We sell ergonomic work aids from a catalogue to small assembly shops and research labs. Their people hold tools at or above head height for much of a shift and tire in the shoulders. They need a powered upper-body exoskeleton that lifts the upper arms. It must not hang the arms' weight on the shoulders, and must leave the trunk free to bend.

One size is shared between colleagues and worn over a work jacket, so it is fitted without tools. Work is indoors, dry and dusty, in repeated lifts and short holds. The assist level of each arm can be changed without a phone or computer. A stop within reach of either hand must cut drive power to both arms whatever the software does. A person who loses power must still be able to lower their arms.

| Need | Target or limit |
|---|---|
| Yearly volume | 100 |
| Load carried at each upper arm | 5 kg, 190 mm from the shoulder joint |
| Short load about each shoulder | 15 N·m |
| Lifting speed | 210°/s |
| Powered lift | arm hanging to 130° |
| Raised arm, free swing | straight out to straight ahead, 90° |
| Trunk lean | 20° forward, back and to each side |
| Hip joint to shoulder joint | 400 to 480 mm |
| Upper-arm girth, bare | 280 to 360 mm |
| Supply | 36 V DC, rechargeable, carried by the wearer |
| Running time | 4 h at a mean 20 W |
| Mass, complete | 5.5 kg at most |
| Depth of anything resting on the back | 80 mm at most |
| Gap where powered parts pass fixed ones | 25 mm at least (ISO 13854, finger) |

---

**What the shoulder asks for**

Five kilograms is 49 N. I let the support point slide between 160 and 210 mm from the lift axis, so the worst load is 49 × 0.21 = 10.3 N·m. Lever and cuff add about 0.3, which makes 10.6 N·m. The short load is 15 N·m. At a given torque the arm force is largest at the shortest reach, and that case sizes the bearings.

**Two side struts instead of a spine**

The weight has to reach the hips. A rigid central spine could carry both arms on brackets. But one arm lifted alone, 180 mm of half shoulder width plus 190 mm out, bends it sideways with 49 × 0.37 = 18 N·m, and a spine stiff enough for that also stops the trunk bending. I put one strut at each side, from a padded belt to a drive pod behind the shoulder. The back unit then holds electronics and battery, on mesh, and anchors the shoulder straps and tethers.

Each strut stands on a free ball, so its force must run along the line from ball to cuff. With the arm level and straight out, that pushes it outward by 49 × 210/390 = 26 N and, as the cuff sits 133 mm ahead of the strut, forward by 49 × 133/390 = 17 N. The wearer's shoulder takes both, together 31 N. This stays open: the buyer has still to be asked whether people can bear it through a shift.

**A ratio with a narrow window**

A flat 45 mm motor gives 0.13 N·m at 4,000 rpm. It is wound to do so at 30 V, which a nearly empty battery still gives. With 80% efficiency, the load needs at least 10.6/(0.13 × 0.8) = 102:1. The speed allows at most 24,000/210 = 114:1. A 64:14 toothed belt and two 5:1 planetary stages give 114:1, so the drive is rated at 11.8 N·m, at 2.28 A. The board plugs carry 3 A, and the controller stops there, at a peak of 11.8 × 3/2.28 = 15.5 N·m.

A motor on the gear axis would add 27 mm to a gear stack already 38 mm deep, and would need a third gear stage to replace the belt. Beside the gears it fits a pod body 54 mm deep.

Both stages share one ring gear of module 0.6. At the peak each output pin carries 15.5/(3 × 0.0135) = 383 N, half of it at each tooth mesh. The gears are case-hardened 16MnCr5, hobbed or broached. There is no brake, so the arm can be lowered without power. It also means that a raised arm loses its support when power goes. A relay in each pod must then close the motor's windings through resistors, so that the arm sinks slowly; its speed and the jolt to the gears have to be worked out.

**Keeping fingers out of the lever**

The lever is cranked 25 mm away from the output hub. It clears the bearing hood by 25.5 mm and the tips of the tether's screws by 25.2; the thumb screws on the cuff carriage clear the strut fitting by 25.5.

The price is a longer overhang. Peak torque at 160 mm reach is 97 N, acting 128 mm from the middle of two bearings set 7 mm apart: 97 × 128/7 = 1.8 kN on each. A 6806 bearing, 30 × 42 × 7, has a static rating of about 2.9 kN. Lever and chassis are milled from 7075. The chassis has its bearing seat and gear register cut in one set-up, so that the hub runs true to the ring gear.

**Stopping the arm twice**

The controller works from −20° to 150°. Half a degree beyond, a lug on the hub meets a polyurethane buffer, squeezes it by 4 mm, and then lands on solid aluminium. The peak torque there is 678 N on 9.4 mm², or 72 MPa, well under the yield of 6061-T6. The buffer has to absorb an estimated 1.3 J from the rotor, or about 1.3 × (42/30)² = 2.5 J if the controller fails on a full battery. The 5 kg load adds up to ½ × 5 × (0.21 × 3.67)² = 1.5 J, or 2.9 J; whether the buffer takes it all has to be worked out, and needs a test.

**Fitting different people**

An 18 mm aluminium tube slides in a 24 mm carbon tube and is pinned every 10 mm from 390 to 490 mm. A friction clamp would give any length, but can slip in dust; a dog in a hole cannot. The knob needn't come off: three and a half turns free the dog.

An arm of 360 mm with 6 mm of sleeve measures 398 mm round, a radius of 63 mm. The cuff is an open cradle padded to 64 mm, and soft wings and two straps close on thinner arms. It rocks by 30° each way.

Two flat M3 thumb screws clamp the cuff's carriage on the lever; plate and heads stand only 4.5 mm high. Turned by hand with 0.2 N·m, each pulls about 0.2/(0.3 × 0.003) = 220 N, as the wide head loses more of the torque to friction than a common one. With a friction of 0.15 on two faces, the pair holds 2 × 0.15 × 440 = 130 N along the lever, where 5 kg put at most 49 on it and the short load, at 160 mm reach, at most 15/0.16 = 94.

The strut's foot is a 16 mm steel ball in an acetal cup. It gives both lean and swing. Its mount bolts through the belt to a 52 × 72 mm plate with 8 mm of padding. A soft rubber tether keeps each pod near the shoulder.

**A thin pack on the back**

Ten 18650 cells in series give 36 V and 10 × 3.6 × 3 = 108 Wh. Laid flat in one layer, five across, they would be 96 mm wide and crowd out the keys and ports. In two staggered layers they fit a pack 70 mm wide, 73 over its guide lugs. From the wearer's back to the battery button is 70 mm.

Lowering both arms at rated torque and full speed returns about 2 × 11.8 × 3.67 × 0.8 = 69 W. If the battery can't take it, a 22 Ω resistor absorbs 42²/22 = 80 W at full-charge voltage.

**Leads and the stop**

A coiled lead carries supply, data and enable to each pod. Motor, driver board and encoder head all sit on the fixed side, so no wire crosses the lift axis. The stop switch is on the front of the right shoulder strap and opens a motor switch on the main board, which cuts the supply of both pods whatever the controller does. Two level keys with lamps are on the back unit, worked by feel or by a colleague.

**Making a hundred a year**

Shells, cuffs and battery case are printed in nylon powder: 100 or 200 of each don't justify moulds, and printing allows ribs, bosses and undercuts in one piece. Most walls are about 2 mm. Most metal parts are turned, milled or cut from plate. Cloth is cut flat and sewn. Motors, bearings, belts, encoders, carbon tubes, connectors and buckles are bought.

**Building and servicing it**

Each side is built alone: bearings, retainer, buffers and hub; gears and cover; strut fitting and driver board; motor and belt; shells; then strut and lever. The harness is sewn and the back unit screwed on. Two screws per side then hold each ball in its mount, the tethers, already on the pods, are clamped to the back unit, and the leads are plugged in. The battery slides out after a latch is drawn 3.5 mm. The hip and cuff pads peel off the screws that they cover.

**Check against the brief**

- Arms' weight off the shoulders: met; the struts take it to the belt, and leave the outward and forward push.
- Volume, 100: met by processes without moulds.
- 5 kg at 190 mm: met by torque, 10.6 N·m needed even at 210 mm against 11.8. The pods have no vents, and a thermistor lowers the limit as the winding warms, so the length of holds is to be tested.
- 15 N·m: not shown yet. With lever and cuff it takes 15.3 of the drive's peak of 15.5, so the efficiency, assumed at 80%, must reach 79%. It has to be measured; if it is lower, plugs, fuse and current limit must be raised. The lever's stress, estimated at 148 MPa against a yield of about 500 for 7075-T6, is to be tested.
- 210°/s: met at 36 V, with about 210 × 36/30 = 252°/s. At 30 V, 4,000 rpm gives 4,000 × 6/114 = 210°/s, with no margin on a nearly empty battery for the voltage lost in leads and driver. That loss has to be worked out and the battery cut off earlier to cover it; to be tested. At 30 V, a winding for 36 V would give at most 210 × 30/36 = 175°/s. The price is a fifth more current in leads and driver: 16.8 N·m would take 2.7 × 1.2 = 3.2 A for each motor, hence the limit of 3 A. Each pod has a slow fuse of 3.15 A.
- Lift to 130°: met, −20° to 150°.
- Swing of 90°: met with the arm raised, 120° in all. A hanging cuff meets the harness straps after 20° to 28°.
- Lean of 20°: met forward and back, 25° with the arm raised. Missed to each side: one strut then leans inward, and its collar meets the belt at about 12°. With an arm hanging, a cuff can meet the straps at 12.5°. The hip ball must stand further out, and the straps run clear of a hanging cuff; how far is to be worked out, and the mount will pull harder on the belt.
- Hip to shoulder: met, 390 to 490 mm.
- Girth: met, 250 to 400 mm over clothing; on the thickest arm that leaves room for a sleeve of 6 mm and no more.
- 36 V and 4 h: met, 108/20 = 5.4 h.
- Mass: met by estimate, 4.85 kg.
- Depth: met, 70 mm.
- Finger gap: 25.2 mm as drawn at the tightest place within the lift range, but 0.2 mm doesn't cover the bracket's bend, bearing play and the lever's flex. Below that range, as the buffer gives, the lever comes closer than 25 mm to the tether's screws. The bracket must move away and the crank grow; how far is to be worked out.
- Fitting without tools: met. Knob, buckles and cords set length, straps and belt by hand, and the thumb screws set the cuff's place along the lever, where countersunk screws would need a key. Whether they stay tight through a shift is to be tested.
- Level keys, stop and lowering without power: met in the layout; the effort of lowering and the wearer's reach to the keys are to be tested.
- Dust: foam and felt seal the pods, which are not watertight; to be tested.

**Open points**

The buyer has still to be asked about the push on the wearer's shoulder. The model that follows has none of these changes yet:

- Slow sinking without power: holds up release, as a raised tool could fall.
- Side lean: holds it up too, as it still misses the brief.
- Finger gap: bracket and crank must change before release.

design.py (build123d, millimetres) builds the pieces and their assembly, and ends with product, the parts list, where each made piece names the folder of its shop programs. Its other words: bodies: what moves as one, the first standing still; joins: how the copies of a body hold; joints: a tree, each at 0 in the pose drawn; stops: copies that meet at the end of a range; couples: gears, screws, belts and cables; springs: their two ends; cables: drawn only; order: each copy with the way it comes from, and how far; show: about six seconds of the product at work; stands: false if it is held, hung or bolted down; slings: cloth or cord fast to two bodies; in_place: wound, tied or threaded where it sits; yearly: how many are made in a year; spec: the ratings, loads, sizes and flows of such a product; aside: pushed off its place meanwhile; drives: what moves each axis; tools: tool points with their payload. Part 1 of 4:

FILE: design.py
"""Powered shoulder-assist exoskeleton: two drive pods on telescopic struts, a back unit with its battery, and the harness."""

import functools
import math

from build123d import *


# ---------------------------------------------------------------- Pose. The wearer faces +y.
SIDES = {"left": -1, "right": 1}
HIP_X, HIP_Y, HIP_Z = 171, -45, 40
HIP_FACING = 20  # the hip mounts look this far behind the side
LEAN_BACK, LEAN_OUT = {-1: 4.5, 1: 2}, {-1: 0.5, 1: 3}
SWIVEL, LIFT = {-1: 13, 1: 30}, {-1: 5.5, 1: 22}
STRUT_LENGTH, CUFF_REACH = 400, 190
BACK_Y, BACK_Z, BACK_LEAN = -122, 322, 10
HIP_TILT, SWIVEL_RANGE, LENGTH_RANGE = 25, (-10, 110), (390, 490)
LIFT_RANGE, LIFT_OVERRUN, REACH_RANGE, ROCK = (-20, 150), 12, (160, 210), 30
VOLTS, PEAK_AMPS = 36, 3  # for each motor; the controller's limit, which the board plugs carry
BRAKE_OHMS = 22

# ---------------------------------------------------------------- Pod. Origin on the lift axis, y up the strut, z toward the cap.
HEAD_R, BODY_R, NECK_R, POD_FOOT = 43, 35, 100, -177
POD_BACK, POD_SEAM, POD_FACE, FOOT_FACE = -11, 3, 43, 27
RAMP_TOP, RAMP_FOOT, POD_BEVEL, WALL = -131, -150, 5.5, 2
GASKET_T, GASKET_GAP = 2, 1.4  # foam against dust; the pod is not watertight
CAP_D, CAP_T, CAP_Z, CAP_SCREW_R = 55, 2, 41.3, 24
CAP_RING, ENGRAVED = (19.7, 20.3), 0.3
FOOT_SCREW, FOOT_SEAT = (0, -146), 29
SHELL_SCREWS = [(-27.5, 25.5), (27.5, 25.5), (-29, -58), (29, -58)]
SHELL_SEAT = -0.5
BASE_SCREWS = [(-26, -100), (26, -100)]
EAR_X, EAR_Y, EAR_PITCH = 31, -13, 14
EARS = [(s * EAR_X, EAR_Y + k * EAR_PITCH / 2) for s in (-1, 1) for k in (-1, 1)]
NOSE_Z, SEAL_D, SEAL_T, SEAL_TRACK = -18.5, 39, 1.5, 33

# Gearing: a belt of 64:14 and two 5:1 planetary stages in one ring, 114:1 in all
MODULE, SUN_TEETH, PLANET_TEETH, RING_TEETH, BACKLASH = 0.6, 18, 27, 72, 0.05
ORBIT = MODULE * (SUN_TEETH + PLANET_TEETH) / 2
STAGE = 1 + RING_TEETH / SUN_TEETH
SUN_R, PLANET_R = MODULE * (SUN_TEETH / 2 + 1), MODULE * (PLANET_TEETH / 2 + 1)
RING_TIP_R, RING_R, BOLT_R = 21.05, 30, 26.5
PLANET_W, END_PLAY, PIN_D, PIN_SEAT, BUSH_D = 5, 0.2, 4, 3.98, 6
BUSH_BORE, BUSH_PRESS, LEAD_IN = 4.06, 0.02, 0.3  # the bushes are sized to this bore with a mandrel after pressing
BEARING_Z, BEARING_W, BEARING_BORE, BEARING_D = -12, 7, 30, 42  # two 6806 bearings
RETAINER_Z, RING_Z, HUB_TOP = BEARING_Z + 2 * BEARING_W, 8.5, 9
CARRIER_Z, CARRIER_T, CARRIER_R, SPIGOT_AF = HUB_TOP + PLANET_W + 2 * END_PLAY, 3, 18.5, 7.5
CARRIER_TOP = CARRIER_Z + CARRIER_T
RING_TOP = CARRIER_TOP + PLANET_W + 2 * END_PLAY
LID_TOP, INPUT_D, INPUT_W, INPUT_SEAT, INPUT_FLAT = RING_TOP + 2.5, 8, 5, 16, 3.3  # two 688 bearings
HUB_FACE, HUB_R, RETAINER_BORE_R, OUTER_RING_R = -19, 17.5, 17.9, 19.5
STOP_R, STOP_LUG, STOP_PLAY, STOP_RELIEF_R = 24, 20, 0.5, 1.65  # the lug spans so many degrees
STOP_PAD_R, STOP_PAD_BULGE, STOP_PAD_T, STOP_PAD_PROUD = 21.6, 0.4, RING_Z - RETAINER_Z - 2 * STOP_PLAY, LIFT_OVERRUN - 0.5
STOP_KEY_AT, STOP_KEY_R, STOP_KEY_W, STOP_KEY_D, STOP_KEY_PRESS = 26, 25, 3.3, 4.4, 0.1  # the pad's knob, so many degrees behind the stop face
STOP_MID = sum(LIFT_RANGE) / 2 - 90
STOP_HALF = (LIFT_RANGE[1] - LIFT_RANGE[0] + STOP_LUG) / 2 + LIFT_OVERRUN
DOWEL_D, DOWEL_L, DOWEL_SEAT, DOWEL_SLIP, DOWEL_DEPTH = 3, 8, 2.98, 3.03, 4.5
BELT_PITCH, BIG_TEETH, SMALL_TEETH, GROOVE_W, GROOVE_DEPTH = 3, 64, 14, 2, 1.25  # HTD 3M
BIG_R, SMALL_R = (round(n * BELT_PITCH / 2 / math.pi - 0.38, 2) for n in (BIG_TEETH, SMALL_TEETH))
BELT_Z, BELT_W, BELT_T, MOTOR_Y = 29, 6, 1.2, -99.1  # a belt of 107 teeth
PULLEY_Z, PULLEY_TOP, SET_SCREW_Z = RING_TOP + 2 * INPUT_W + 1.5, 37.1, 37.45
MOTOR_Z, MOTOR_PLATE_T, MOTOR_SCREW_R = 24, 2.5, 11
MOTOR_POSTS = [(x, MOTOR_Y + y) for x in (-24, 24) for y in (-17, 17)]
CHASSIS_Z, WEB_TOP, RIB_TOP, CHASSIS_TOP, CHASSIS_NOSE = -8, -5, 2, RING_Z + 2, BEARING_Z - 1
READ_HEAD_SCREWS = [(-6, -25), (6, -25)]
DRIVER_Z, BOARD_T, DRIVER_SCREWS = 6, 1.6, [(-25.5, -128.5), (25.5, -128.5)]
DRIVER_OUTLINE = [(30.5, -124), (30.5, -148), (25, -160), (16, -167)]
DRIVER_PLUGS = {"supply": (0, -156, -90, "XH5 top"), "motor": (-24.6, -142.5, 90, "XH3 top"), "hall": (25, -137, -90, "SH6 top"), "encoder": (14, -128, -90, "SH6 top")}
PLUG_SIZES = {"XH5": (11.5, 14.9, 6.1), "XH2": (11.5, 7.4, 6.1), "PH4": (7.6, 9.9, 4.8), "SH4": (5, 6, 2.9),  # JST, side entry
              "XH5 top": (5.75, 14.9, 9.8), "XH3 top": (5.75, 9.9, 9.8), "SH6 top": (2.9, 8, 6.3)}
PIN_ROWS = {"XH5": (5, 2.5, 3.45), "XH2": (2, 2.5, 3.45), "PH4": (4, 2, 2.45), "XH5 top": (5, 2.5, 0.5), "XH3 top": (3, 2.5, 0.5)}  # count, pitch, behind the housing's middle
PLUG_TAILS = {kind: [(-behind, pitch * (k - (count - 1) / 2)) for k in range(count)] for kind, (count, pitch, behind) in PIN_ROWS.items()}
TAIL_D, TAIL_L, TAIL_HOLE = 0.6, 3.4, {"XH": 0.95, "PH": 0.75}

# Lever and cuff
FINGER_GAP = 25  # ISO 13854; lever and carriage pass pod and ferrule by no less
LEVER_Z, LEVER_T, LEVER_HEAD_R, LEVER_W, LEVER_BOLT_R, PILOT_D = HUB_FACE - FINGER_GAP, 10, 17.5, 22, 11, 14
LEVER_FLOOR, LEVER_FLANGE, CRANK_TOP, CARRIAGE_T, TRACK_FROM = 4, 6, 4, 2, 17 - REACH_RANGE[0]
TRACK_Z, CARRIAGE_TOP = LEVER_Z - 7, LEVER_Z + CARRIAGE_T
TRACK_W, TONGUE_L, PIVOT_D, ROCK_PIN_R = 10, 25, 6, 10
SLIDER_Z, PIVOT_L, PIVOT_THREAD, ROCK_PLAY = TRACK_Z - 5, 5, 9.5, 0.2
ROCK_PINS, CARRIAGE_SCREWS = [(-ROCK_PIN_R, 0), (ROCK_PIN_R, 0)], [(0, -8), (0, 8)]
ARM_X, ARM_Z, ARM_R = 16, -133, 64  # the cradle fits the largest arm, 400 round; one of 300 lies in it on the lever's line
CUFF_PAD_T, CUFF_PAD_W, CUFF_WALL, CUFF_CORNERS, CUFF_WINGS = 4, 92, 4, (6, 16), (20, 58)
CUFF_W, CUFF_RIB, CUFF_RIB_Y, WRAP, FLAP = 66, (8, 6), 23, -115, 10  # the shell reaches from WRAP to FLAP, in degrees from the lever's side
CUFF_BUCKLE_AT, CUFF_BUCKLE_HALF, CUFF_TAIL, CATCH_NECK = 170, 28, 25, 10  # the straps are let right out, and draw in to arms of 250 round

# Tether bracket and guard
GUARD_T, BRACKET_T, BRACKET_BEND, BRACKET_KNEE, BRACKET_LEG = 4, 2, 45, 43.5, 20
TETHER_W, TETHER_T, TETHER_GRIP = 32, 2, 1.6  # soft rubber, squeezed at both ends; its free 180 stretch to 245, with 25 N, at the ends of the ranges
SLEEVE_D, SPIGOT_D = 4.5, 6  # where a screw passes cloth, it clamps on a sleeve or spigot
TETHER_SCREWS = [(12, -9.5), (14, 0), (12, 9.5)]

# Ferrule, in the pod's frame
FERRULE_HALF, FERRULE_FACE, FERRULE_TOP, FERRULE_WAIST, FERRULE_END = 14, 16, -170, -198, -219
TONGUE_HALF, TONGUE_END, TONGUE_TOP = 13, -140, 3
FERRULE_SCREWS = [(x, y) for x in (-8, 8) for y in (-153, -164)]
SOCKET_Y, SOCKET_D, SOCKET_PITCH, SOCKET_AF, SOCKET_FLANGE, NUT_T = -189, 9, 0.75, 7.8, 1.2, 2  # push-pull socket, M9, with its nut outside
LEAD_SLOT_W, LEAD_SLOT_FLOOR, LEAD_SLOT_END, T_SLOT_W, T_SLOT_H = 8, 1, SOCKET_Y - 1.5, 12, 1.5  # the wired socket slides in, with 6 behind it for joints and bend
LEAD_SLOT_START = FOOT_SCREW[1] - 10
CLAMP_R, LUG_HALF, LUG_OUT, CLAMP_SCREW_OUT, SLIT = 14, 6, 21, 17, 2
FERRULE_CLAMPS = (-205, -214)

# ---------------------------------------------------------------- Strut. Origin in the hip ball, z up the tube, -y toward the cap.
TUBE_D, TUBE_BORE, TUBE_SEAT, TUBE_FROM, TUBE_TO = 24, 20, 24.15, 40, 219
INNER_D, INNER_BORE, INNER_FROM, GUIDE_BUSH_L = 18, 12, 14, 45
INNER_TO = TUBE_FROM + GUIDE_BUSH_L + LENGTH_RANGE[1] - STRUT_LENGTH
GUIDE_PIN_Z, CROSS_PIN_L = INNER_TO - 7, 16  # the cross pins end 1 under the tube's face
COLLAR_FROM, COLLAR_TO, COLLAR_R = INNER_FROM + STRUT_LENGTH - LENGTH_RANGE[0], 62, 15
COLLAR_SCREWS, COLLAR_SEAT = [(0, 45), (0, 56)], LUG_OUT - 2.5
COLLAR_WINDOWS = [(46, 58), (27, 38)]
KNOB_Z, KNOB_OUT, KNOB_R, KNOB_H = 33, 23, 14, 10
KEYWAY_W, KEYWAY_FLOOR, INDEX_D, INDEX_PITCH, LOCK_PIN_L, DOG_L = 6.5, INNER_D / 2 - 1, 4.2, 10, 30, 3  # the lock pin seats in the keyway with its dog in a hole
INDEX_HOLES = [KNOB_Z + n - STRUT_LENGTH for n in range(LENGTH_RANGE[0], LENGTH_RANGE[1] + 1, INDEX_PITCH)]
BALL_R, BALL_NECK_R, NECK_BLEND, STUD_SEAT, STUD_PIN_Z, STUD_END = 8, 4, 1.5, 12.5, 17.5, 30.5
CUP_R, CUP_FLOOR, KEEPER_Z, KEEPER_T = 10.5, -10.5, 3.6, 3
KEEPER_SCREWS = [(-12.5, -7.5), (-12.5, 7.5)]
BELT_FACE, STIFFENER_T, FLANGE_T = -24, 2, 5
MOUNT_BOSS_D, MOUNT_MIDDLE = 6.5, -4
BACKING_W, BACKING_H, BACKING_R, BACKING_T, BACKING_MIDDLE, HIP_PAD_T = 52, 72, 10, 3, 6, 8  # spreads the strut's load over the belt's height
MOUNT_BOLTS = [(y, z) for y in (-17, 17) for z in (-15, 7)]

# ---------------------------------------------------------------- Back unit. Origin on the shield's face, y up, z away from the wearer.
SHIELD = [(38, -100), (86, -2), (86, 17), (65, 38), (67, 52), (79, 61), (79, 71), (48, 102)]
RIDGE_X, WING_SLOPE, BROW_Z, BACK_SEAM, BACK_FLOOR = 50, 20, -10, -28, -38
BASE_RIBS, BASE_RIB_TOP = (-27, 4, 46), BACK_FLOOR + 5  # the ribs pass between the headers
CASE_SCREWS = [(s * x, y) for s in (-1, 1) for x, y in ((44, -58), (64, 66))]
LOBES, LOBE_R, YOKE_Z, YOKE_TOP = [(45, 90), (71.5, 66), (45, 44)], 7, 5, 10
TETHER_PEGS, PEG_D, PEG_POCKET_D = [(54, 61), (54, 71)], 3.9, 4.6
KEY = [(53, -12), (58, -15), (81, -1), (81, 14), (57, 18), (53, 14)]
KEY_STEM, LAMP, KEY_TRAVEL, KEY_PLAY = (65, 4), (77, 7), 0.3, 0.4
PORT, PORT_SCREW_PITCH = (44, -2), 23
POWER_BUTTON_Y, STOP_SOCKET_Z, FLANK_SOCKET_Y, FLANK_SOCKET_Z = 91, -23, -22, -20
POWER_BUTTON_D, POWER_BUTTON_L = 12, 8
MAIN_Z, MAIN_SCREWS = -29, [(-54, 26), (54, 26), (-24, -50), (24, -50), (-22, 70), (22, 70)]
MAIN_OUTLINE = [(30, -56), (50, -40), (56, -8), (80, -2), (80, 14), (56, 33), (30, 36), (30, 78)]
MAIN_PLUGS = {"left": (-28, -10, 180, "XH5"), "right": (28, -10, 0, "XH5"), "left port": (-PORT[0], 17, 90, "PH4"), "right port": (PORT[0], 17, 90, "PH4"),
              "button": (15.5, 58, 90, "SH4"), "stop": (-15.5, 58, 90, "SH4"), "brake": (-34, -36, -90, "XH2")}
SINK_Z, SINK_T, SINK_SCREWS, RESISTOR_AT, RESISTOR_T = -29, 3, [(-28, -66), (28, -66)], (8, -85), 5  # braking resistor on its plate
PACK_HALF, PACK_FROM, PACK_TO, PACK_FLOOR, PACK_SHOULDER, PACK_FACE = 35, -75, 80, -17, 15, 24
PACK_WALL, DOCK_GAP, PACK_BUTTON_Y, GAUGE_Y, CONTACT_Y, RAIL_Y = 1.8, 0.3, 42, 58, 73, 66
CELL_D, CELL_BAY, CELL_L, CELL_PITCH, CELL_Y, CELL_Z = 18.4, 18.7, 65, 19.4, -68, -5.6  # 18650 cells, which go up to 18.6 across
CELL_ROWS = [(k * CELL_PITCH / 2, CELL_Z + k % 2 * CELL_PITCH * math.sin(math.radians(60))) for k in range(-2, 3)]
LINK_T, CELL_PAD_T, CELL_PAD_GAP, CELL_PADS = 0.2, 1.5, 0.95, [(0, -35), (0, 30)]
CARD_T, CELL_SHOULDER, HOLDER_L, CELL_HOLDERS, LEAD_HOLE = 0.5, 63.8, 10, (-60.5, -15, 1, 23), 2.2  # two blocks of five cells, with card between and at both ends
CELL_GAPS = [tuple(sum(v) / 3 for v in zip(*CELL_ROWS[k:k + 3])) for k in range(3)]
THERMISTOR_Y, THERMISTOR_L, SOCKET_TOP, SOCKET_TAIL_TOP = 48, 25, PACK_FLOOR + 10, PACK_FLOOR + 13
PACK_SCREWS = [(x, y) for x in (-31.3, 31.3) for y in (-64, 52)]
PACK_SCREW_SEAT = PACK_FLOOR + 0.3  # a head that seats off centre still lies under the lid's face
LATCH_POSTS, LATCH_TRAVEL, BOLT_Z, BOLT_SEAT = [(-10, -83.5), (10, -83.5)], 3.5, -8, -7
BITE, NOSE_H, LATCH_PLAY, BOLT_ENTRY = 2.5, 5.2, 0.25, 8  # the bolt holds the pack at its foot, and by a finger high on each side
FINGER_FROM, FINGER_TIP, FINGER_Z, FINGER_X, BOLT_ARM_X = 41, 46.5, -14, PACK_HALF - 2.5, (37.6, 39.9)
SPRING_FROM, SPRING_TO, SPRING_D, SPRING_WIRE = SHIELD[0][1] + WALL, -83, 5, 0.5

# ---------------------------------------------------------------- Harness
WEB_T, WEB_W, MESH_T, SHOULDER_W = 1.2, 25, 1.5, 50
MESH_GRIP, BACK_STIFFENER_T = 1.2, 1.5  # the case screws squeeze the mesh between the back unit and a sewn-on stiffener
BACK_STIFFENER, STIFFENER_WINDOW = [(55, -70), (58, -20), (76, 58), (76, 80)], [(33, -56), (45, -20), (57, 40), (48, 67)]
FRAME_TOP, BAR_INSET, LOOP_R, LAP_GAP = 5.2, 8, 2.45, 0.1  # webbing round a bar
LOOP_TOP, LAP, TIGHT_R = FRAME_TOP + WEB_T, 2 * WEB_T + LAP_GAP, LOOP_R - WEB_T
PAD_T, BELT_SKIN = 8, 2  # belt and shoulder straps: a face cloth laminated to spacer fabric
BELT_REAR, BELT_REAR_Z, BELT_H, CORD_D, CORD_Y, CORD_X = -114, 63, 95, 4, 39, 7
BELT_SPLITS, BELT_SPLIT_GAP = (11, 54), 1.5  # where face cloth and padding part, out from the first fold; each hip can be let out by 35

CLEAR = {2: 2.2, 2.5: 2.7, 3: 3.4, 4: 4.5}
COARSE = {2: 2.6, 3: 3.6}  # ISO 273 coarse, for the printed patterns of battery lid and yokes
SINK = {2: 4.5, 3: 6.72, 4: 8.96}
UP = (Align.CENTER, Align.CENTER, Align.MIN)
CUT = Mode.SUBTRACT
PX, PY, PZ, NX, NY, NZ = (1, 0, 0), (0, 1, 0), (0, 0, 1), (-1, 0, 0), (0, -1, 0), (0, 0, -1)

# ---------------------------------------------------------------- Frames
BOTH = tuple(SIDES.values())
MOUNT = {s: Pos(s * HIP_X, HIP_Y, HIP_Z) * Rot(0, 0, 90 - s * (90 + HIP_FACING)) for s in BOTH}
STRUT = {s: Pos(s * HIP_X, HIP_Y, HIP_Z) * Rot(LEAN_BACK[s], s * LEAN_OUT[s], s * SWIVEL[s]) for s in BOTH}
POD = {s: STRUT[s] * Pos(0, 0, STRUT_LENGTH) * Rot(90, 0, 0) for s in BOTH}
ARM = {s: POD[s] * Rot(0, 0, s * LIFT[s]) for s in BOTH}
CUFF = {s: ARM[s] * Pos(0, -CUFF_REACH) for s in BOTH}
SLEEVE = {s: CUFF[s] * Rot(0, 0, 90 - 90 * s) for s in BOTH}
SLOW_ANGLE = {s: s * LIFT[s] + 90 for s in BOTH}
CARRIER = {s: POD[s] * Rot(0, 0, STAGE * SLOW_ANGLE[s]) for s in BOTH}
INPUT = {s: POD[s] * Rot(0, 0, STAGE**2 * SLOW_ANGLE[s]) for s in BOTH}
MOTOR = {s: POD[s] * Pos(0, MOTOR_Y) for s in BOTH}
RETAINER = {s: POD[s] * Pos(0, 0, (RETAINER_Z + RING_Z) / 2) * Rot(0, 90 - 90 * s, 0) for s in BOTH}  # turned over on the left
GUARD = {s: POD[s] * Pos(0, 0, POD_BACK - GUARD_T / 2) * Rot(0, 90 + 90 * s, 0) for s in BOTH}
BRACKET = {s: POD[s] * Pos(0, EAR_Y, POD_BACK - GUARD_T) * Rot(0, 0, 90 + 90 * s) for s in BOTH}
ON_LEG = Pos(BRACKET_KNEE, 0, 0) * Rot(0, BRACKET_BEND, 0)
LEG = {s: BRACKET[s] * ON_LEG for s in BOTH}
KNOB = {s: STRUT[s] * Pos(0, -KNOB_OUT, KNOB_Z) * Rot(90, 0, 0) for s in BOTH}
POD_SOCKET = {s: POD[s] * Pos(0, SOCKET_Y, FERRULE_FACE) for s in BOTH}
BACK = Pos(0, BACK_Y, BACK_Z) * Rot(90 + BACK_LEAN, 0, 0)
FLANK_WAY = (Vector(SHIELD[1]) - Vector(SHIELD[0])).normalized()
FLANK_X = SHIELD[0][0] + (FLANK_SOCKET_Y - SHIELD[0][1]) * FLANK_WAY.X / FLANK_WAY.Y
ON_FLANK = {s: Plane((s * FLANK_X, FLANK_SOCKET_Y, FLANK_SOCKET_Z), (0, 0, -s), (s * FLANK_WAY.Y, -FLANK_WAY.X, 0)).location for s in BOTH}
FLANK = {s: BACK * ON_FLANK[s] for s in BOTH}
ON_CROWN = Pos(0, SHIELD[-1][1], STOP_SOCKET_Z) * Rot(-90, 0, 0)
OVER = Rot(180, 0, 0)


def spot(frame, x=0, y=0, z=0):
    return (frame * Pos(x, y, z)).position


def way(frame, x, y, z):
    return (spot(frame, x, y, z) - frame.position).normalized()


def circle_of(count, radius, start=0):
    return [polar(radius, start + 360 * k / count) for k in range(count)]


def polar(radius, degrees):
    return radius * math.cos(math.radians(degrees)), radius * math.sin(math.radians(degrees))


def both_halves(half):
    return [*half, *[(-x, y) for x, y in reversed(half)]]


def both_sides(frame):
    """A frame on the right, and its twin on the left."""
    return {s: Plane(*[(s * v.X, v.Y, v.Z) for v in (frame.position, way(frame, *PX), way(frame, *PZ))]).location for s in BOTH}


def handed(points, s):
    return [(s * x, y) for x, y in points][::s]


GEAR_BOLTS, LEVER_BOLTS = circle_of(6, BOLT_R), circle_of(6, LEVER_BOLT_R)
CAP_SCREWS, MOTOR_SCREWS = circle_of(5, CAP_SCREW_R, -90), circle_of(3, MOTOR_SCREW_R, 90)
HUB_PINS, CARRIER_PINS = circle_of(3, ORBIT, 90), circle_of(3, ORBIT)
LEVER_DOWEL, RETAINER_DOWEL = polar(LEVER_BOLT_R, -90), polar(BOLT_R, 160)  # lever and stop track each fit one way only
CONTACT_PINS = [(3.96 * (k - 1.5), CONTACT_Y) for k in range(4)]
PORT_SCREWS = [(0, k * PORT_SCREW_PITCH / 2) for k in (-1, 1)]


# ================================================================ Features, for use inside BuildPart
def level(z):
    return Plane.XY.offset(z)


def boss(d, z0, z1, at=((0, 0),), mode=Mode.ADD, on=Location()):
    with Locations(*[on * Pos(x, y, z0) for x, y in at]):
        Cylinder(d / 2, z1 - z0, align=UP, mode=mode)


def hole(d, z0, z1, at=((0, 0),), on=Location()):
    boss(d, z0, z1, at, CUT, on)


def sunk_hole(size, depth, at, on, series=CLEAR):
    """Clearance holes for ISO 10642 screws, down from the plane on."""
    with Locations(*[on * Pos(x, y) for x, y in at]):
        CounterSinkHole(series[size] / 2, SINK[size] / 2, depth, 90)


def block(x0, x1, y0, y1, z0, z1, r=0, mode=Mode.ADD, on=Location()):
    with BuildSketch(Plane(on * Pos((x0 + x1) / 2, (y0 + y1) / 2, z0))) as plan:
        RectangleRounded(abs(x1 - x0), abs(y1 - y0), r) if r else Rectangle(abs(x1 - x0), abs(y1 - y0))
    extrude(plan.sketch, z1 - z0, mode=mode)


def outline(points, r=0, grow=0):
    """A polygon, grown all round, with its corners rounded."""
    turning = sum(a[0] * b[1] - a[1] * b[0] for a, b in zip(points, [*points[1:], points[0]]))
    with BuildSketch() as plan:
        Polygon(*(points if turning > 0 else points[::-1]), align=None)
        if grow:
            offset(amount=grow, kind=Kind.INTERSECTION)
        if r:
            fillet(plan.vertices(), r)
    return plan.sketch


def prism(plan, z0, z1, mode=Mode.ADD, on=Plane.XY):
    extrude(on.offset(z0) * plan, z1 - z0, dir=on.z_dir, mode=mode)


def turned(profile, mode=Mode.ADD):
    """A body of revolution about z through (radius, z) points."""
    revolve(Plane.XZ * outline(profile), Axis.Z, mode=mode)


def lead_in(d, at=((0, 0),), on=Location(), size=LEAD_IN):
    """Chamfers the mouths of holes that go down from the plane on."""
    with Locations(*[on * Pos(x, y, -size) for x, y in at]):
        Cone(d / 2, d / 2 + size, size, align=UP, mode=CUT)


def sector(r0, r1, a0, a1):
    """Part of a ring, between two angles."""
    with BuildSketch() as plan:
        with BuildLine():
            for r in (r0, r1):
                CenterArc((0, 0), r, a0, a1 - a0)
            for a in (a0, a1):
                Line(polar(r0, a), polar(r1, a))
        make_face()
    return plan.sketch


def wrapped(r0, r1, y1):
    """Two circles, on the origin and at y1 below it, with their common tangents."""
    lean = math.degrees(math.asin((r0 - r1) / y1))
    (ax, ay), (bx, by) = polar(r0, lean), polar(r1, lean)
    with BuildSketch() as plan:
        with BuildLine():
            ThreePointArc((ax, ay), (0, r0), (-ax, ay))
            Line((-ax, ay), (-bx, y1 + by))
            ThreePointArc((-bx, y1 + by), (0, y1 - r1), (bx, y1 + by))
            Line((bx, y1 + by), (ax, ay))
        make_face()
    return plan.sketch


def flank(teeth, root, tip, thinner):
    """(radius, half angle) up one involute flank of 20 degrees."""
    pitch, pressure = MODULE * teeth / 2, math.radians(20)
    base = pitch * math.cos(pressure)
    involute = lambda a: math.tan(a) - a
    half = lambda r: math.degrees(math.pi / 2 / teeth - thinner / 2 / pitch + involute(pressure) - involute(math.acos(min(base / r, 1))))
    start = max(root, base)
    return [(r, half(r)) for r in ([root] if root < base else []) + [start, (start + tip) / 2, tip]]


RING_FLANK = flank(RING_TEETH, RING_TIP_R, MODULE * (RING_TEETH / 2 + 1.25), -BACKLASH)


@functools.cache
def gear_plan(teeth):
    """A wheel with a tooth on +x; for the ring, the room inside it."""
    side = RING_FLANK if teeth == RING_TEETH else flank(teeth, MODULE * (teeth / 2 - 1.25), MODULE * (teeth / 2 + 1), BACKLASH)
    edges, step = [], 360 / teeth
    for k in range(teeth):
        rise, fall = ([polar(r, k * step + sign * a) for r, a in side] for sign in (-1, 1))
        for points in (rise, fall):
            edges += [Edge.make_three_point_arc(*points[-3:]), *([Edge.make_line(*points[:2])] if len(points) > 3 else [])]
        edges += [Edge.make_line(rise[-1], fall[-1]), Edge.make_line(fall[0], polar(side[0][0], (k + 1) * step - side[0][1]))]
    plan = Face(Wire(edges))
    return plan if plan.normal_at().Z > 0 else -plan


def belt_grooves(teeth, radius, z0, z1):
    # Round-bottomed grooves for an HTD 3M belt
    with BuildSketch() as plan:
        with PolarLocations(radius - GROOVE_DEPTH + GROOVE_W, teeth):
            SlotOverall(2 * GROOVE_W, GROOVE_W)
    prism(plan.sketch, z0, z1, CUT)


class Band:
    """Webbing or padding: flat panels from point to point, each facing about its normal, joined by round folds.
    The stuff lies from lift to lift + thick above the points; corners rounds its two ends."""

    def __init__(self, points, normals, width, thick, radius, lift=0, corners=(0, 0)):
        self.points, self.thick, self.lift, self.corners = [Vector(p) for p in points], thick, lift, corners
        widths = width if isinstance(width, list) else [width] * len(points)
        radii = radius if isinstance(radius, list) else [radius] * len(points)
        self.ways = [(b - a).normalized() for a, b in zip(self.points, self.points[1:])]
        self.normals = [(Vector(n) - d * d.dot(Vector(n))).normalized() for n, d in zip(normals, self.ways)]
        self.folds = [self.fold(k, widths[k + 1], radii[k]) for k in range(len(points) - 2)]
        first, last = ([self.points[k] + self.normals[k] * lift + self.normals[k].cross(self.ways[k]) * (e * widths[k] / 2) for e in (-1, 1)] for k in (0, -1))
        self.panels = list(zip([first, *[f["ribs"][-1][:2] for f in self.folds]], [*[f["ribs"][0][:2] for f in self.folds], last]))

    def fold(self, k, width, radius):
        (n0, n1), (d0, d1) = self.normals[k:k + 2], self.ways[k:k + 2]
        axis = n0.cross(n1).normalized()
        axis *= math.copysign(1, axis.dot(n0.cross(d0)))
        e0, e1, angle = axis.cross(n0), axis.cross(n1), math.acos(n0.dot(n1))
        convex, reach = math.copysign(1, n1.dot(e0)), radius * math.tan(angle / 2)
        centre = self.points[k + 1] - e0 * reach - n0 * (convex * radius)
        spans = [[(sign * reach * d.dot(axis) + edge * width / 2) / d.dot(e) for edge in (-1, 1)] for sign, d, e in ((-1, d0, e0), (1, d1, e1))]
        ribs = []
        for f in (i / 6 for i in range(7)):
            n = n0 * math.cos(f * angle) + e0 * (convex * math.sin(f * angle))
            ribs.append([*[centre + n * (convex * radius + self.lift) + axis * (a + f * (b - a)) for a, b in zip(*spans)], n])
        inner = radius + self.lift if convex > 0 else radius - self.lift - self.thick
        return {"ribs": ribs, "axis": axis, "angle": -convex * math.degrees(angle), "radius": inner}

    def panel(self, k):
        (a, b), (c, d) = self.panels[k]
        face = Face(Wire.make_polygon([a, c, d, b]))
        for r, ends in ((self.corners[0] * (k == 0), (a, b)), (self.corners[1] * (k == len(self.folds)), (c, d))):
            if r:
                face = face.fillet_2d(r, [v for v in face.vertices() if min((Vector(v) - p).length for p in ends) < 0.01])
        return face

    def solid(self):
        parts = [Solid.extrude(self.panel(k), n * self.thick) for k, n in enumerate(self.normals)]
        parts += [Solid.make_loft([Wire.make_polygon([a, b, b + n * self.thick, a + n * self.thick]) for a, b, n in f["ribs"]]) for f in self.folds]
        return parts[0].fuse(*parts[1:], glue=True, tol=0.001) if self.folds else parts[0]

    def on(self, k, along):
        """A frame on top of panel k, so far from its first point (from its last, if negative), with x along it."""
        start = self.points[k + (along < 0)]
        return Plane(start + self.ways[k] * along + self.normals[k] * (self.lift + self.thick), self.ways[k], self.normals[k]).location


def sewn(band, holes=()):
    """A band as a piece; holes, along a frame's z: (frame, diameter), or (frame, (length, width, corner radius))."""
    with BuildPart() as piece:
        add(band.solid())
        for frame, size in holes:
            if isinstance(size, tuple):
                block(-size[0] / 2, size[0] / 2, -size[1] / 2, size[1] / 2, -band.thick - 3, band.thick + 1, size[2], CUT, frame)
            else:
                hole(size, -band.thick - 3, band.thick + 1, on=frame)
    return piece.part


def round_bar(frame, tail):
    """Points and normals of webbing that comes along -x under a bar, up behind it, and back over it."""
    return [spot(frame), spot(frame, 0, 0, LOOP_TOP), spot(frame, tail, 0, LOOP_TOP)], [way(frame, 1, 0, 0), way(frame, 0, 0, -1)]


def webbing_way(web, on=Location()):
    """A slot and two channels, which leave a bar for the webbing."""
    for x0, x1, z0, z1 in ((-1.5, 2.6, -3, 8), (0, 20, -3, WEB_T), (0, 20, FRAME_TOP, 8)):
        block(x0, x1, -web / 2 - 0.5, web / 2 + 0.5, z0, z1, mode=CUT, on=on)


def adjustable(points, normals, width, radii, bar, tail):
    """Webbing whose end doubles back round a buckle's bar; pulling the tail shortens it."""
    loop, faces = round_bar(bar, tail)
    return Band([*points, *loop], [*normals, way(bar, 0, 0, 1), *faces], width, WEB_T, [*radii, LOOP_R, LOOP_R])


# ================================================================ Pod shells
@functools.cache
def pod_plan(inset=0):
    with BuildSketch() as plan:
        Circle(HEAD_R - inset)
        with Locations((0, (POD_FOOT + BODY_R) / 2)):
            SlotCenterToCenter(-POD_FOOT - BODY_R, 2 * (BODY_R - inset), rotation=90)
        fillet(plan.vertices().filter_by_position(Axis.Y, -HEAD_R, -10), NECK_R + inset)
    return plan.sketch


def pod_skin(inset=0):
    """The cover's outside, or with an inset the room in it: a bevelled face that ramps down to the foot."""
    shift, low = 0.35 * inset, POD_SEAM - inset
    with BuildPart() as skin:
        prism(pod_plan(inset), low, POD_FACE + 1)
        with BuildSketch(Plane.YZ) as step:
            Polygon((-200, FOOT_FACE - inset), (RAMP_FOOT + shift, FOOT_FACE - inset), (RAMP_TOP + shift, POD_FACE - inset), (60, POD_FACE - inset), (60, 60), (-200, 60), align=None)
            fillet(step.vertices().filter_by_position(Axis.X, RAMP_FOOT - 1, RAMP_TOP + 1), 16)
        extrude(amount=50, both=True, mode=CUT)
        face = [f for f in skin.faces() if f.normal_at().Z > 0.3]
        rim = [e for f in face for e in f.edges() if sum(e in g.edges() for g in face) == 1]
        chamfer(rim, POD_BEVEL - 0.55 * inset)
    return skin.part


def ferrule_notch():
    block(-FERRULE_HALF - 0.3, FERRULE_HALF + 0.3, POD_FOOT - 1, FERRULE_TOP + 0.3, POD_BACK - 1, FERRULE_FACE + 0.3, mode=CUT)


def make_pod_cover():
    with BuildPart() as room:
        add(pod_skin(WALL))
        hole(CAP_D + 4, CAP_Z - 1.7, POD_FACE)
        hole(6.5, CAP_Z - 3.7, POD_FACE, CAP_SCREWS)
        hole(7.6, POD_SEAM, POD_FACE, SHELL_SCREWS)
        hole(12, DRIVER_Z + BOARD_T + 18, POD_FACE, [FOOT_SCREW])
    with BuildPart() as cover:
        add(pod_skin())
        add(room.part, mode=CUT)
        hole(CAP_D + 0.5, CAP_Z, POD_FACE + 1)
        hole(40, 30, POD_FACE)
        hole(3, 30, POD_FACE, CAP_SCREWS)  # M2 heat-set inserts
        hole(2.3, POD_SEAM, POD_SEAM + 11, SHELL_SCREWS)
        hole(CLEAR[4], 20, POD_FACE, [FOOT_SCREW])
        hole(9, FOOT_SEAT, POD_FACE, [FOOT_SCREW])
        ferrule_notch()
        block(0.3 - LEAD_SLOT_W / 2, LEAD_SLOT_W / 2 - 0.3, SOCKET_Y + 6.5, POD_FOOT + WALL, FERRULE_FACE - 1.5, FERRULE_FACE + 1.5)  # shuts the lead's slot
    return cover.part


def make_pod_base():
    rim, floor = POD_SEAM - GASKET_GAP, POD_BACK + WALL
    with BuildPart() as room:
        prism(pod_plan(WALL), floor, POD_SEAM)
        chamfer(room.faces().sort_by(Axis.Z)[0].edges(), 0.8)
        prism(wrapped(24.5, 13, -30), NOSE_Z + 2.5, floor)
    with BuildPart() as base:
        prism(pod_plan(), POD_BACK, rim)
        fillet(base.faces().sort_by(Axis.Z)[0].edges(), 3.5)
        prism(wrapped(26.3, 14.8, -30), NOSE_Z, POD_BACK)  # hood over bearing nose and encoder
        chamfer(base.faces().sort_by(Axis.Z)[0].edges(), 1.5)
        add(room.part, mode=CUT)
        boss(8.6, floor, rim, SHELL_SCREWS)
        boss(6.6, rim, POD_SEAM, SHELL_SCREWS)  # these set the gasket's squeeze
        boss(7, floor, CHASSIS_Z, BASE_SCREWS + EARS)
        hole(CLEAR[3], POD_BACK, POD_SEAM, SHELL_SCREWS + BASE_SCREWS + EARS)
        hole(6.2, POD_BACK, SHELL_SEAT, SHELL_SCREWS)
        hole(35, NOSE_Z, floor)
        hole(SEAL_D, NOSE_Z, NOSE_Z + SEAL_T)
        ferrule_notch()
    return base.part


def make_pod_gasket():
    with BuildPart() as gasket:
        prism(pod_plan(), POD_SEAM - GASKET_T, POD_SEAM)
        prism(pod_plan(WALL), 0, POD_SEAM, CUT)
        ferrule_notch()
    return gasket.part


def make_hub_seal():
    with BuildPart() as seal:
        boss(SEAL_D, NOSE_Z, NOSE_Z + SEAL_T)
        hole(SEAL_TRACK - 1.2, NOSE_Z, 0)
    return seal.part


def make_pod_cap():
    with BuildPart() as cap:
        boss(CAP_D, CAP_Z, CAP_Z + CAP_T)
        with BuildSketch(level(CAP_Z + CAP_T)):
            Circle(CAP_RING[1])
            Circle(CAP_RING[0], mode=CUT)
        extrude(amount=-ENGRAVED, mode=CUT)
        sunk_hole(2, CAP_T, CAP_SCREWS, Pos(0, 0, CAP_Z + CAP_T))
    return cap.part


def make_blade_guard():
    """The honeycomb tab on the pod's inner edge, over the shoulder blade. It is turned over for the right side."""
    tab = Pos(60, -34) * Rot(0, 0, -42)
    with BuildPart() as guard:
        prism(outline([(27, -1), (36, -1), (58, -20), (46, -36), (27, -26)], 2), -GUARD_T / 2, GUARD_T / 2)
        block(-16, 16, -12, 12, -2.5, 2.5, 3, on=tab)
        with BuildSketch(Plane(tab * Pos(0, 0, 1)), Plane(tab * Pos(0, 0, -2.5))):
            with Locations((-8, -4.6), (3, -4.6), (-2.5, 4.6), (8.5, 4.6)):
                RegularPolygon(5.3, 6, rotation=30)
        extrude(amount=1.5, mode=CUT)
        hole(CLEAR[3], -2, 2, EARS[2:])
    return guard.part


BRACKET_BAND = Band([(EAR_X - 4.4, 0, 0), spot(ON_LEG), spot(ON_LEG, BRACKET_LEG)], [(0, 0, 1), way(ON_LEG, 0, 0, 1)], TETHER_W + 2, BRACKET_T, 2 * BRACKET_T, -BRACKET_T, (2, 3))
BRACKET_HOLES = [(Pos(x, y - EAR_Y), CLEAR[3]) for x, y in EARS[2:]]


def make_tether_bracket():
    return sewn(BRACKET_BAND, BRACKET_HOLES + [(ON_LEG * Pos(x, y), CLEAR[3]) for x, y in TETHER_SCREWS])


# ================================================================ Drive
def make_chassis():
    barrel = RING_R + 2
    waist = [(20, -30), (20, -70), (29.5, -77), (29.5, -134), (17, -146), (17, FERRULE_TOP + 0.2)]
    bay = [(17, -10), (17, -72), (19.5, -76), (19.5, -86), (22.5, -91), (22.5, -108), (19.5, -113), (19.5, -132), (TONGUE_HALF + 0.05, -138),
           (TONGUE_HALF + 0.05, -164), (TONGUE_HALF + 1.2, -167.5), (TONGUE_HALF + 1.2, -190)]
    with BuildPart() as chassis:
        with BuildSketch(level(CHASSIS_Z)) as plate:
            add(outline(both_halves([(26, 8), (EAR_X + 4, -2), (EAR_X + 4, -24), *waist]), 3.5))
            Circle(barrel)
            fillet(plate.vertices().filter_by(lambda v: abs(Vector(v.X, v.Y).length - barrel) < 0.01), 4)
        extrude(amount=RIB_TOP - CHASSIS_Z)
        with BuildSketch(level(WEB_TOP)) as pocket:
            add(outline(both_halves(bay), 4.5))
            Circle(barrel, mode=CUT)
            fillet(pocket.vertices().group_by(Axis.Y)[-1], 3.5)
        extrude(amount=RIB_TOP - WEB_TOP, mode=CUT)
        boss(2 * barrel, RIB_TOP, CHASSIS_TOP)
        prism(wrapped(24, 11, -19), CHASSIS_NOSE, CHASSIS_Z)
        boss(6.5, RIB_TOP, DRIVER_Z, DRIVER_SCREWS)
        block(-11, 11, -70, -35, CHASSIS_Z, RIB_TOP, 5, CUT)
        hole(30, CHASSIS_Z, RIB_TOP, [(0, MOTOR_Y)])
        hole(2 * RING_R + 0.08, RETAINER_Z, CHASSIS_TOP)
        turned([(0, CHASSIS_NOSE), (OUTER_RING_R, CHASSIS_NOSE), (OUTER_RING_R, BEARING_Z), (BEARING_D / 2, BEARING_Z), (BEARING_D / 2, RETAINER_Z - 0.4), (BEARING_D / 2 + 0.4, RETAINER_Z), (0, RETAINER_Z)], CUT)  # 42 H7
        hole(3, CHASSIS_Z, RIB_TOP, GEAR_BOLTS + MOTOR_POSTS + BASE_SCREWS)
        hole(3, CHASSIS_Z, DRIVER_Z, DRIVER_SCREWS)
        hole(DOWEL_SEAT, RETAINER_Z - DOWEL_DEPTH, RETAINER_Z, both_halves([RETAINER_DOWEL]))  # the dowel goes on the side of the spine
        hole(3, CHASSIS_Z, CHASSIS_Z + 7.5, EARS)
        hole(2, CHASSIS_NOSE, CHASSIS_NOSE + 6, READ_HEAD_SCREWS)
        sunk_hole(4, WEB_TOP - CHASSIS_Z, FERRULE_SCREWS, Pos(0, 0, CHASSIS_Z) * Rot(0, 180, 0))
    return chassis.part


JOURNAL_R, PILOT_R = BEARING_BORE / 2 + 0.005, PILOT_D / 2 - 0.015
HUB_PROFILE = [(0, -3), (5, -3), (5, HUB_FACE - 4), (PILOT_R - 0.5, HUB_FACE - 4), (PILOT_R, HUB_FACE - 3.5), (PILOT_R, HUB_FACE), (JOURNAL_R - 0.5, HUB_FACE), (JOURNAL_R, HUB_FACE + 0.5),
               (JOURNAL_R, RETAINER_Z), (16.5, RETAINER_Z), (16.5, RETAINER_Z + STOP_PLAY), (STOP_R - 0.3, RETAINER_Z + STOP_PLAY), (STOP_R - 0.3, RING_Z - STOP_PLAY),
               (HUB_R, RING_Z - STOP_PLAY), (HUB_R, HUB_TOP - LEAD_IN), (HUB_R - LEAD_IN, HUB_TOP), (0, HUB_TOP)]
HUB_PIN_L, LEVER_TAP_DEPTH = 10, 11
SEAT_DEPTH = HUB_PIN_L - PLANET_W - END_PLAY  # pins and bush are pressed down to the floors of their holes


def make_output_hub():
    """Its flange is milled away but for the stop lug, which points along the lever."""
    with BuildPart() as hub:
        turned(HUB_PROFILE)
        with BuildSketch() as plan:
            Circle(HUB_R)
            add(sector(HUB_R - 1, STOP_R, -90 - STOP_LUG / 2, -90 + STOP_LUG / 2))
            fillet(plan.vertices().filter_by_position(Axis.Y, -HUB_R, -HUB_R / 2), 2.1)
        prism(plan.sketch, 2 * HUB_FACE, HUB_TOP, Mode.INTERSECT)
        hole(4, HUB_FACE, HUB_FACE + LEVER_TAP_DEPTH, LEVER_BOLTS)
        hole(DOWEL_SEAT, HUB_FACE, HUB_FACE + DOWEL_DEPTH, [LEVER_DOWEL])
        hole(PIN_SEAT, HUB_TOP - SEAT_DEPTH, HUB_TOP, HUB_PINS)
        hole(BUSH_D, HUB_TOP - PLANET_W, HUB_TOP)
        lead_in(PIN_SEAT, HUB_PINS, Pos(0, 0, HUB_TOP))
        lead_in(BUSH_D, on=Pos(0, 0, HUB_TOP))
    return hub.part


def ring_profile(r0, r1, z0, z1, edge=0.3):
    return [(r0, z0), (r1 - edge, z0), (r1, z0 + edge), (r1, z1 - edge), (r1 - edge, z1), (r0, z1)]


RETAINER_HALF = (RING_Z - RETAINER_Z) / 2
RETAINER_PROFILE = [(RETAINER_BORE_R, -STOP_PAD_T / 2), (OUTER_RING_R, -STOP_PAD_T / 2), *ring_profile(OUTER_RING_R, RING_R - 0.05, -RETAINER_HALF, RETAINER_HALF),
                    (OUTER_RING_R, STOP_PAD_T / 2), (RETAINER_BORE_R, STOP_PAD_T / 2)]
GEAR_BOLT_HOLE = 3.2
STOP_ENDS = [Rot(0, 0, STOP_MID + k * STOP_HALF) * Rot(90 - 90 * k, 0, 0) for k in (-1, 1)]


def stop_pad_plan(outer, start, knob):
    """A pad or its pocket, with the stop face on +x: an arc that ends in a neck and a knob."""
    with BuildSketch() as plan:
        add(sector(HUB_R - 1, outer, start - STOP_KEY_AT, 0))
        with Locations((STOP_KEY_R, 0)):
            Rectangle(STOP_KEY_R - HUB_R + 1, STOP_KEY_W, align=(Align.MAX, Align.CENTER))
            Circle(knob / 2)
        fillet(plan.vertices().filter_by(lambda v: abs(abs(v.Y) - STOP_KEY_W / 2) < 0.01 and v.X > HUB_R), 1.2)
    return Rot(0, 0, STOP_KEY_AT) * plan.sketch


def make_bearing_retainer():
    """Holds the outer rings down. Past the controller's range the hub's lug squeezes a pad by 4, and then lands on the end of its track, which is the solid ring."""
    with BuildPart() as retainer:
        turned(RETAINER_PROFILE)
        prism(sector(HUB_R, STOP_R, STOP_MID - STOP_HALF, STOP_MID + STOP_HALF), -RETAINER_HALF, RETAINER_HALF, CUT)
        for end in STOP_ENDS:
            prism(stop_pad_plan(STOP_PAD_R + STOP_PAD_BULGE, -1, STOP_KEY_D), -RETAINER_HALF, RETAINER_HALF, CUT, Plane(end))
            hole(2 * STOP_RELIEF_R, -RETAINER_HALF, RETAINER_HALF, [(STOP_R - 0.2, -STOP_RELIEF_R)], end)  # keeps the cutter's radius off the stop face
        hole(GEAR_BOLT_HOLE, -RETAINER_HALF, RETAINER_HALF, GEAR_BOLTS)
        hole(DOWEL_SLIP, -RETAINER_HALF, RETAINER_HALF, [RETAINER_DOWEL])
    return retainer.part


def make_stop_pad():
    """A buffer of 64 Shore D, 14.5 long, guided between hub and retainer. Its stroke is to take the 1.3 J that the rotor brings through the gears at 4000 rpm, or 2.5 J if the controller fails on a full battery; to be tested."""
    with BuildPart() as pad:
        with BuildSketch() as plan:
            add(stop_pad_plan(STOP_PAD_R, -STOP_PAD_PROUD, STOP_KEY_D + STOP_KEY_PRESS))
            Circle(RETAINER_BORE_R, mode=CUT)
            fillet(plan.vertices().sort_by_distance((*polar(RETAINER_BORE_R, -STOP_PAD_PROUD), 0))[0], 1.8)
        extrude(amount=STOP_PAD_T / 2, both=True)
    return pad.part


def make_ring_gear():
    with BuildPart() as ring:
        turned(ring_profile(0, RING_R, RING_Z, RING_TOP))
        prism(gear_plan(RING_TEETH), RING_Z, RING_TOP, CUT)
        hole(GEAR_BOLT_HOLE, RING_Z, RING_TOP, GEAR_BOLTS)
    return ring.part


def wheel(teeth, z0, z1):
    """Teeth whose ends are chamfered, so that they find their way into mesh."""
    with BuildPart() as gear:
        prism(gear_plan(teeth), z0, z1)
        turned(ring_profile(0, MODULE * (teeth / 2 + 1) + LEAD_IN, z0, z1, 2 * LEAD_IN), Mode.INTERSECT)
    return gear.part

def make_planet():
    with BuildPart() as planet:
        add(wheel(PLANET_TEETH, 0, PLANET_W))
        hole(BUSH_D, 0, PLANET_W)
        for face in (Pos(0, 0, PLANET_W), OVER):
            lead_in(BUSH_D, on=face)
    return planet.part


SUN_FROM, SUN_NECK_R = HUB_TOP + 0.1, 4.5
SLOW_SUN_PROFILE = [(0, HUB_TOP - 4.5), (1.6, HUB_TOP - 4.5), (PIN_D / 2, HUB_TOP - 4.1), (PIN_D / 2, SUN_FROM), (SUN_NECK_R, SUN_FROM), (SUN_NECK_R, CARRIER_Z), (0, CARRIER_Z)]
SPIGOT_BLANK = [(SUN_NECK_R, CARRIER_Z), (SUN_NECK_R, CARRIER_TOP - 0.6), (SUN_NECK_R - 1, CARRIER_TOP), (0, CARRIER_TOP)]


def make_slow_sun():
    with BuildPart() as sun:
        with BuildSketch(level(CARRIER_Z)):
            RegularPolygon(SPIGOT_AF / 2 + 0.01, 6, major_radius=False)
        extrude(amount=CARRIER_T)
        turned([(0, CARRIER_Z), *SPIGOT_BLANK], Mode.INTERSECT)
        turned(SLOW_SUN_PROFILE)
        add(wheel(SUN_TEETH, SUN_FROM, CARRIER_Z))
    return sun.part


def make_planet_carrier():
    with BuildPart() as carrier:
        with BuildSketch(level(CARRIER_Z)):
            Circle(CARRIER_R)
            RegularPolygon(SPIGOT_AF / 2, 6, major_radius=False, mode=CUT)
        extrude(amount=CARRIER_T)
        hole(PIN_SEAT, CARRIER_Z, CARRIER_TOP, CARRIER_PINS)  # the pins are pressed through onto a flat anvil
        lead_in(PIN_SEAT, CARRIER_PINS, Pos(0, 0, CARRIER_TOP))
    return carrier.part


INPUT_FROM, INPUT_TEETH_TO, INPUT_TO, INPUT_R = CARRIER_TOP + END_PLAY, RING_TOP - 0.4, PULLEY_TOP - 0.2, INPUT_D / 2 + 0.003
INPUT_SHANK = [(SUN_NECK_R, INPUT_TEETH_TO), (SUN_NECK_R, RING_TOP), (INPUT_R, RING_TOP), (INPUT_R, INPUT_TO - 0.3), (INPUT_R - 0.3, INPUT_TO), (0, INPUT_TO)]


def make_input_sun():
    with BuildPart() as sun:
        turned([(0, INPUT_TEETH_TO), *INPUT_SHANK])
        add(wheel(SUN_TEETH, INPUT_FROM, INPUT_TEETH_TO))
        block(INPUT_FLAT, 6, -5, 5, PULLEY_Z - 0.5, INPUT_TO, mode=CUT)
        hole(4, INPUT_TO - 10, INPUT_TO)
    return sun.part


SEAT_TOP = RING_TOP + 2 * INPUT_W
GEAR_COVER_PROFILE = [(6.8, SEAT_TOP), (INPUT_SEAT / 2 - 0.005, SEAT_TOP), (INPUT_SEAT / 2 - 0.005, RING_TOP + 0.3), (INPUT_SEAT / 2 + 0.3, RING_TOP), (RING_R + 0.03, RING_TOP), (RING_R + 0.03, RING_TOP - 2),
                      (RING_R + 1.7, RING_TOP - 2), (RING_R + 1.7, LID_TOP - 0.5), (RING_R + 1.2, LID_TOP), (10.5, LID_TOP), (10.5, SEAT_TOP + 0.5), (10.1, SEAT_TOP + 0.9), (6.8, SEAT_TOP + 0.9)]


def make_gear_cover():
    with BuildPart() as cover:
        turned(GEAR_COVER_PROFILE)
        hole(GEAR_BOLT_HOLE, RING_TOP, LID_TOP, GEAR_BOLTS)
    return cover.part


BIG_FLANGE, BIG_TOP, PULLEY_BORE = BELT_Z - 0.3, 35.9, INPUT_D + 0.04
BIG_PULLEY_RIM = [(27, PULLEY_Z), (27, BIG_FLANGE - 1), (BIG_R + 2, BIG_FLANGE - 1), (BIG_R + 2, BIG_FLANGE), (BIG_R, BIG_FLANGE), (BIG_R, BIG_TOP), (10, BIG_TOP), (9, PULLEY_TOP)]
SMALL_FROM, SMALL_FLANGE, SMALL_TOP, SMALL_HUB_R = BELT_Z - 0.7, BELT_Z + BELT_W + 0.3, 39.6, 9
SMALL_PULLEY_PROFILE = [(2.01, SMALL_FROM), (SMALL_R, SMALL_FROM), (SMALL_R, SMALL_FLANGE), (SMALL_HUB_R, SMALL_FLANGE), (SMALL_HUB_R, SMALL_TOP), (2.01, SMALL_TOP)]


def pulley_bore():
    with BuildSketch() as plan:
        Circle(PULLEY_BORE / 2)
        with Locations((INPUT_FLAT + 0.02, 0)):
            Rectangle(2, INPUT_D, align=(Align.MIN, Align.CENTER), mode=CUT)
    return plan.sketch


def make_big_pulley():
    with BuildPart() as pulley:
        turned([(0, PULLEY_Z), *BIG_PULLEY_RIM, (0, PULLEY_TOP)])
        belt_grooves(BIG_TEETH, BIG_R, BIG_FLANGE, BIG_TOP)
        prism(pulley_bore(), PULLEY_Z, PULLEY_TOP, CUT)
    return pulley.part


def make_small_pulley():
    with BuildPart() as pulley:
        turned(SMALL_PULLEY_PROFILE)
        belt_grooves(SMALL_TEETH, SMALL_R, SMALL_FROM, SMALL_FLANGE)
        hole(2.5, 0, SMALL_HUB_R, on=Pos(0, 0, SET_SCREW_Z) * Rot(0, 90, 0))
    return pulley.part


def make_motor_plate():
    with BuildPart() as plate:
        with BuildSketch(level(MOTOR_Z)):
            RectangleRounded(58, 47, 5)
            Circle(5, mode=CUT)
            with Locations(*[(x, y - MOTOR_Y) for x, y in MOTOR_POSTS]):
                SlotCenterToCenter(3, CLEAR[3], rotation=90, mode=CUT)  # belt tension
        extrude(amount=MOTOR_PLATE_T)
        sunk_hole(3, MOTOR_PLATE_T, MOTOR_SCREWS, Pos(0, 0, MOTOR_Z + MOTOR_PLATE_T))
    return plate.part


def on_board(plugs, kind, z, turn=Location()):
    return [Pos(x, y, z) * Rot(0, 0, facing) * turn for x, y, facing, its_kind in plugs.values() if its_kind == kind]


def tail_holes(plugs):
    for kind, tails in PLUG_TAILS.items():
        for place in on_board(plugs, kind, 0):
            hole(TAIL_HOLE[kind[:2]], 0, BOARD_T, tails, place)


def make_driver_board():
    with BuildPart() as board:
        prism(outline(both_halves(DRIVER_OUTLINE)), 0, BOARD_T)
        hole(3.2, 0, BOARD_T, DRIVER_SCREWS)
        hole(4.3, 0, BOARD_T, [FOOT_SCREW])
        tail_holes(DRIVER_PLUGS)
    return board.part


# ================================================================ Lever and cuff
def make_arm_lever():
    """Cranked away from the pod by a half tube round the axis, which sweeps past nothing; the screws sit on the flange at its foot."""
    under, tip = LEVER_Z - LEVER_T, -REACH_RANGE[1] - 8
    with BuildPart() as lever:
        with BuildSketch(level(under)):
            add(wrapped(LEVER_HEAD_R, LEVER_W / 2, -120))
            with Locations((0, tip / 2)):
                SlotCenterToCenter(-tip, LEVER_W, rotation=90)
            with Locations((0, -sum(REACH_RANGE) / 2)):
                SlotOverall(REACH_RANGE[1] - REACH_RANGE[0] + TONGUE_L, TRACK_W, rotation=90, mode=CUT)
        extrude(amount=LEVER_T)
        boss(2 * LEVER_HEAD_R, LEVER_Z, HUB_FACE, on=Rot(0, 0, -90))
        prism(Pos(0, -34) * wrapped(11, 6.5, -98), under, LEVER_Z - LEVER_FLOOR, CUT)
        block(-LEVER_W, LEVER_W, tip - LEVER_W, TRACK_FROM, under, TRACK_Z, mode=CUT)
        hole(2 * LEVER_BOLT_R + 8.6, under, HUB_FACE - LEVER_FLANGE)
        block(-LEVER_W, LEVER_W, CRANK_TOP, LEVER_W, under, HUB_FACE - LEVER_FLANGE, mode=CUT)
        hole(PILOT_D, under, HUB_FACE)
        lead_in(PILOT_D, on=Pos(0, 0, HUB_FACE))
        hole(DOWEL_SLIP, under, HUB_FACE, [LEVER_DOWEL])
        hole(CLEAR[4], under, HUB_FACE, LEVER_BOLTS)
    return lever.part


SLIDER_TOP = LEVER_Z - 0.3  # the tongue stays short, so that the screws clamp the lever


def make_cuff_slider():
    with BuildPart() as slider:
        block(-14, 14, -15, 15, SLIDER_Z, TRACK_Z, 4)
        with BuildSketch(level(SLIDER_Z)):
            SlotOverall(TONGUE_L, TRACK_W - 0.15, rotation=90)
        extrude(amount=SLIDER_TOP - SLIDER_Z)
        hole(5, SLIDER_Z, SLIDER_TOP)
        hole(2.97, SLIDER_Z, SLIDER_TOP, ROCK_PINS)
        hole(3, SLIDER_Z, SLIDER_TOP, CARRIAGE_SCREWS)
    return slider.part


def make_carriage_plate():
    with BuildPart() as plate:
        block(-12, 12, -15, 15, LEVER_Z, CARRIAGE_TOP, 5)
        hole(CLEAR[3], LEVER_Z, CARRIAGE_TOP, CARRIAGE_SCREWS)
    return plate.part


def round_arm(degrees, radius, along=0):
    """A point beside the arm's axis: so far round from the lever's side toward the outside, then along the tangent."""
    c, s = polar(1, degrees)
    return Vector(ARM_X + radius * s + along * c, 0, ARM_Z + radius * c - along * s)


def off_arm(degrees):
    return round_arm(degrees, 1) - round_arm(0, 0)


def arm_corner(a, b, radius_a, radius_b):
    """Where the tangents at two angles meet."""
    c, s = polar(1, b - a)
    return round_arm(a, radius_a, (radius_b - radius_a * c) / s)


def on_arm(degrees, sense, along=0):
    """A frame on the pad's outside, with x along the tangent in that sense."""
    return Plane(round_arm(degrees, STRAP_R, sense * along), off_arm(degrees + 90 * sense), off_arm(degrees)).location


STRAP_R, UNDER_FLAP = ARM_R + CUFF_PAD_T, -CUFF_PAD_T - LAP_GAP
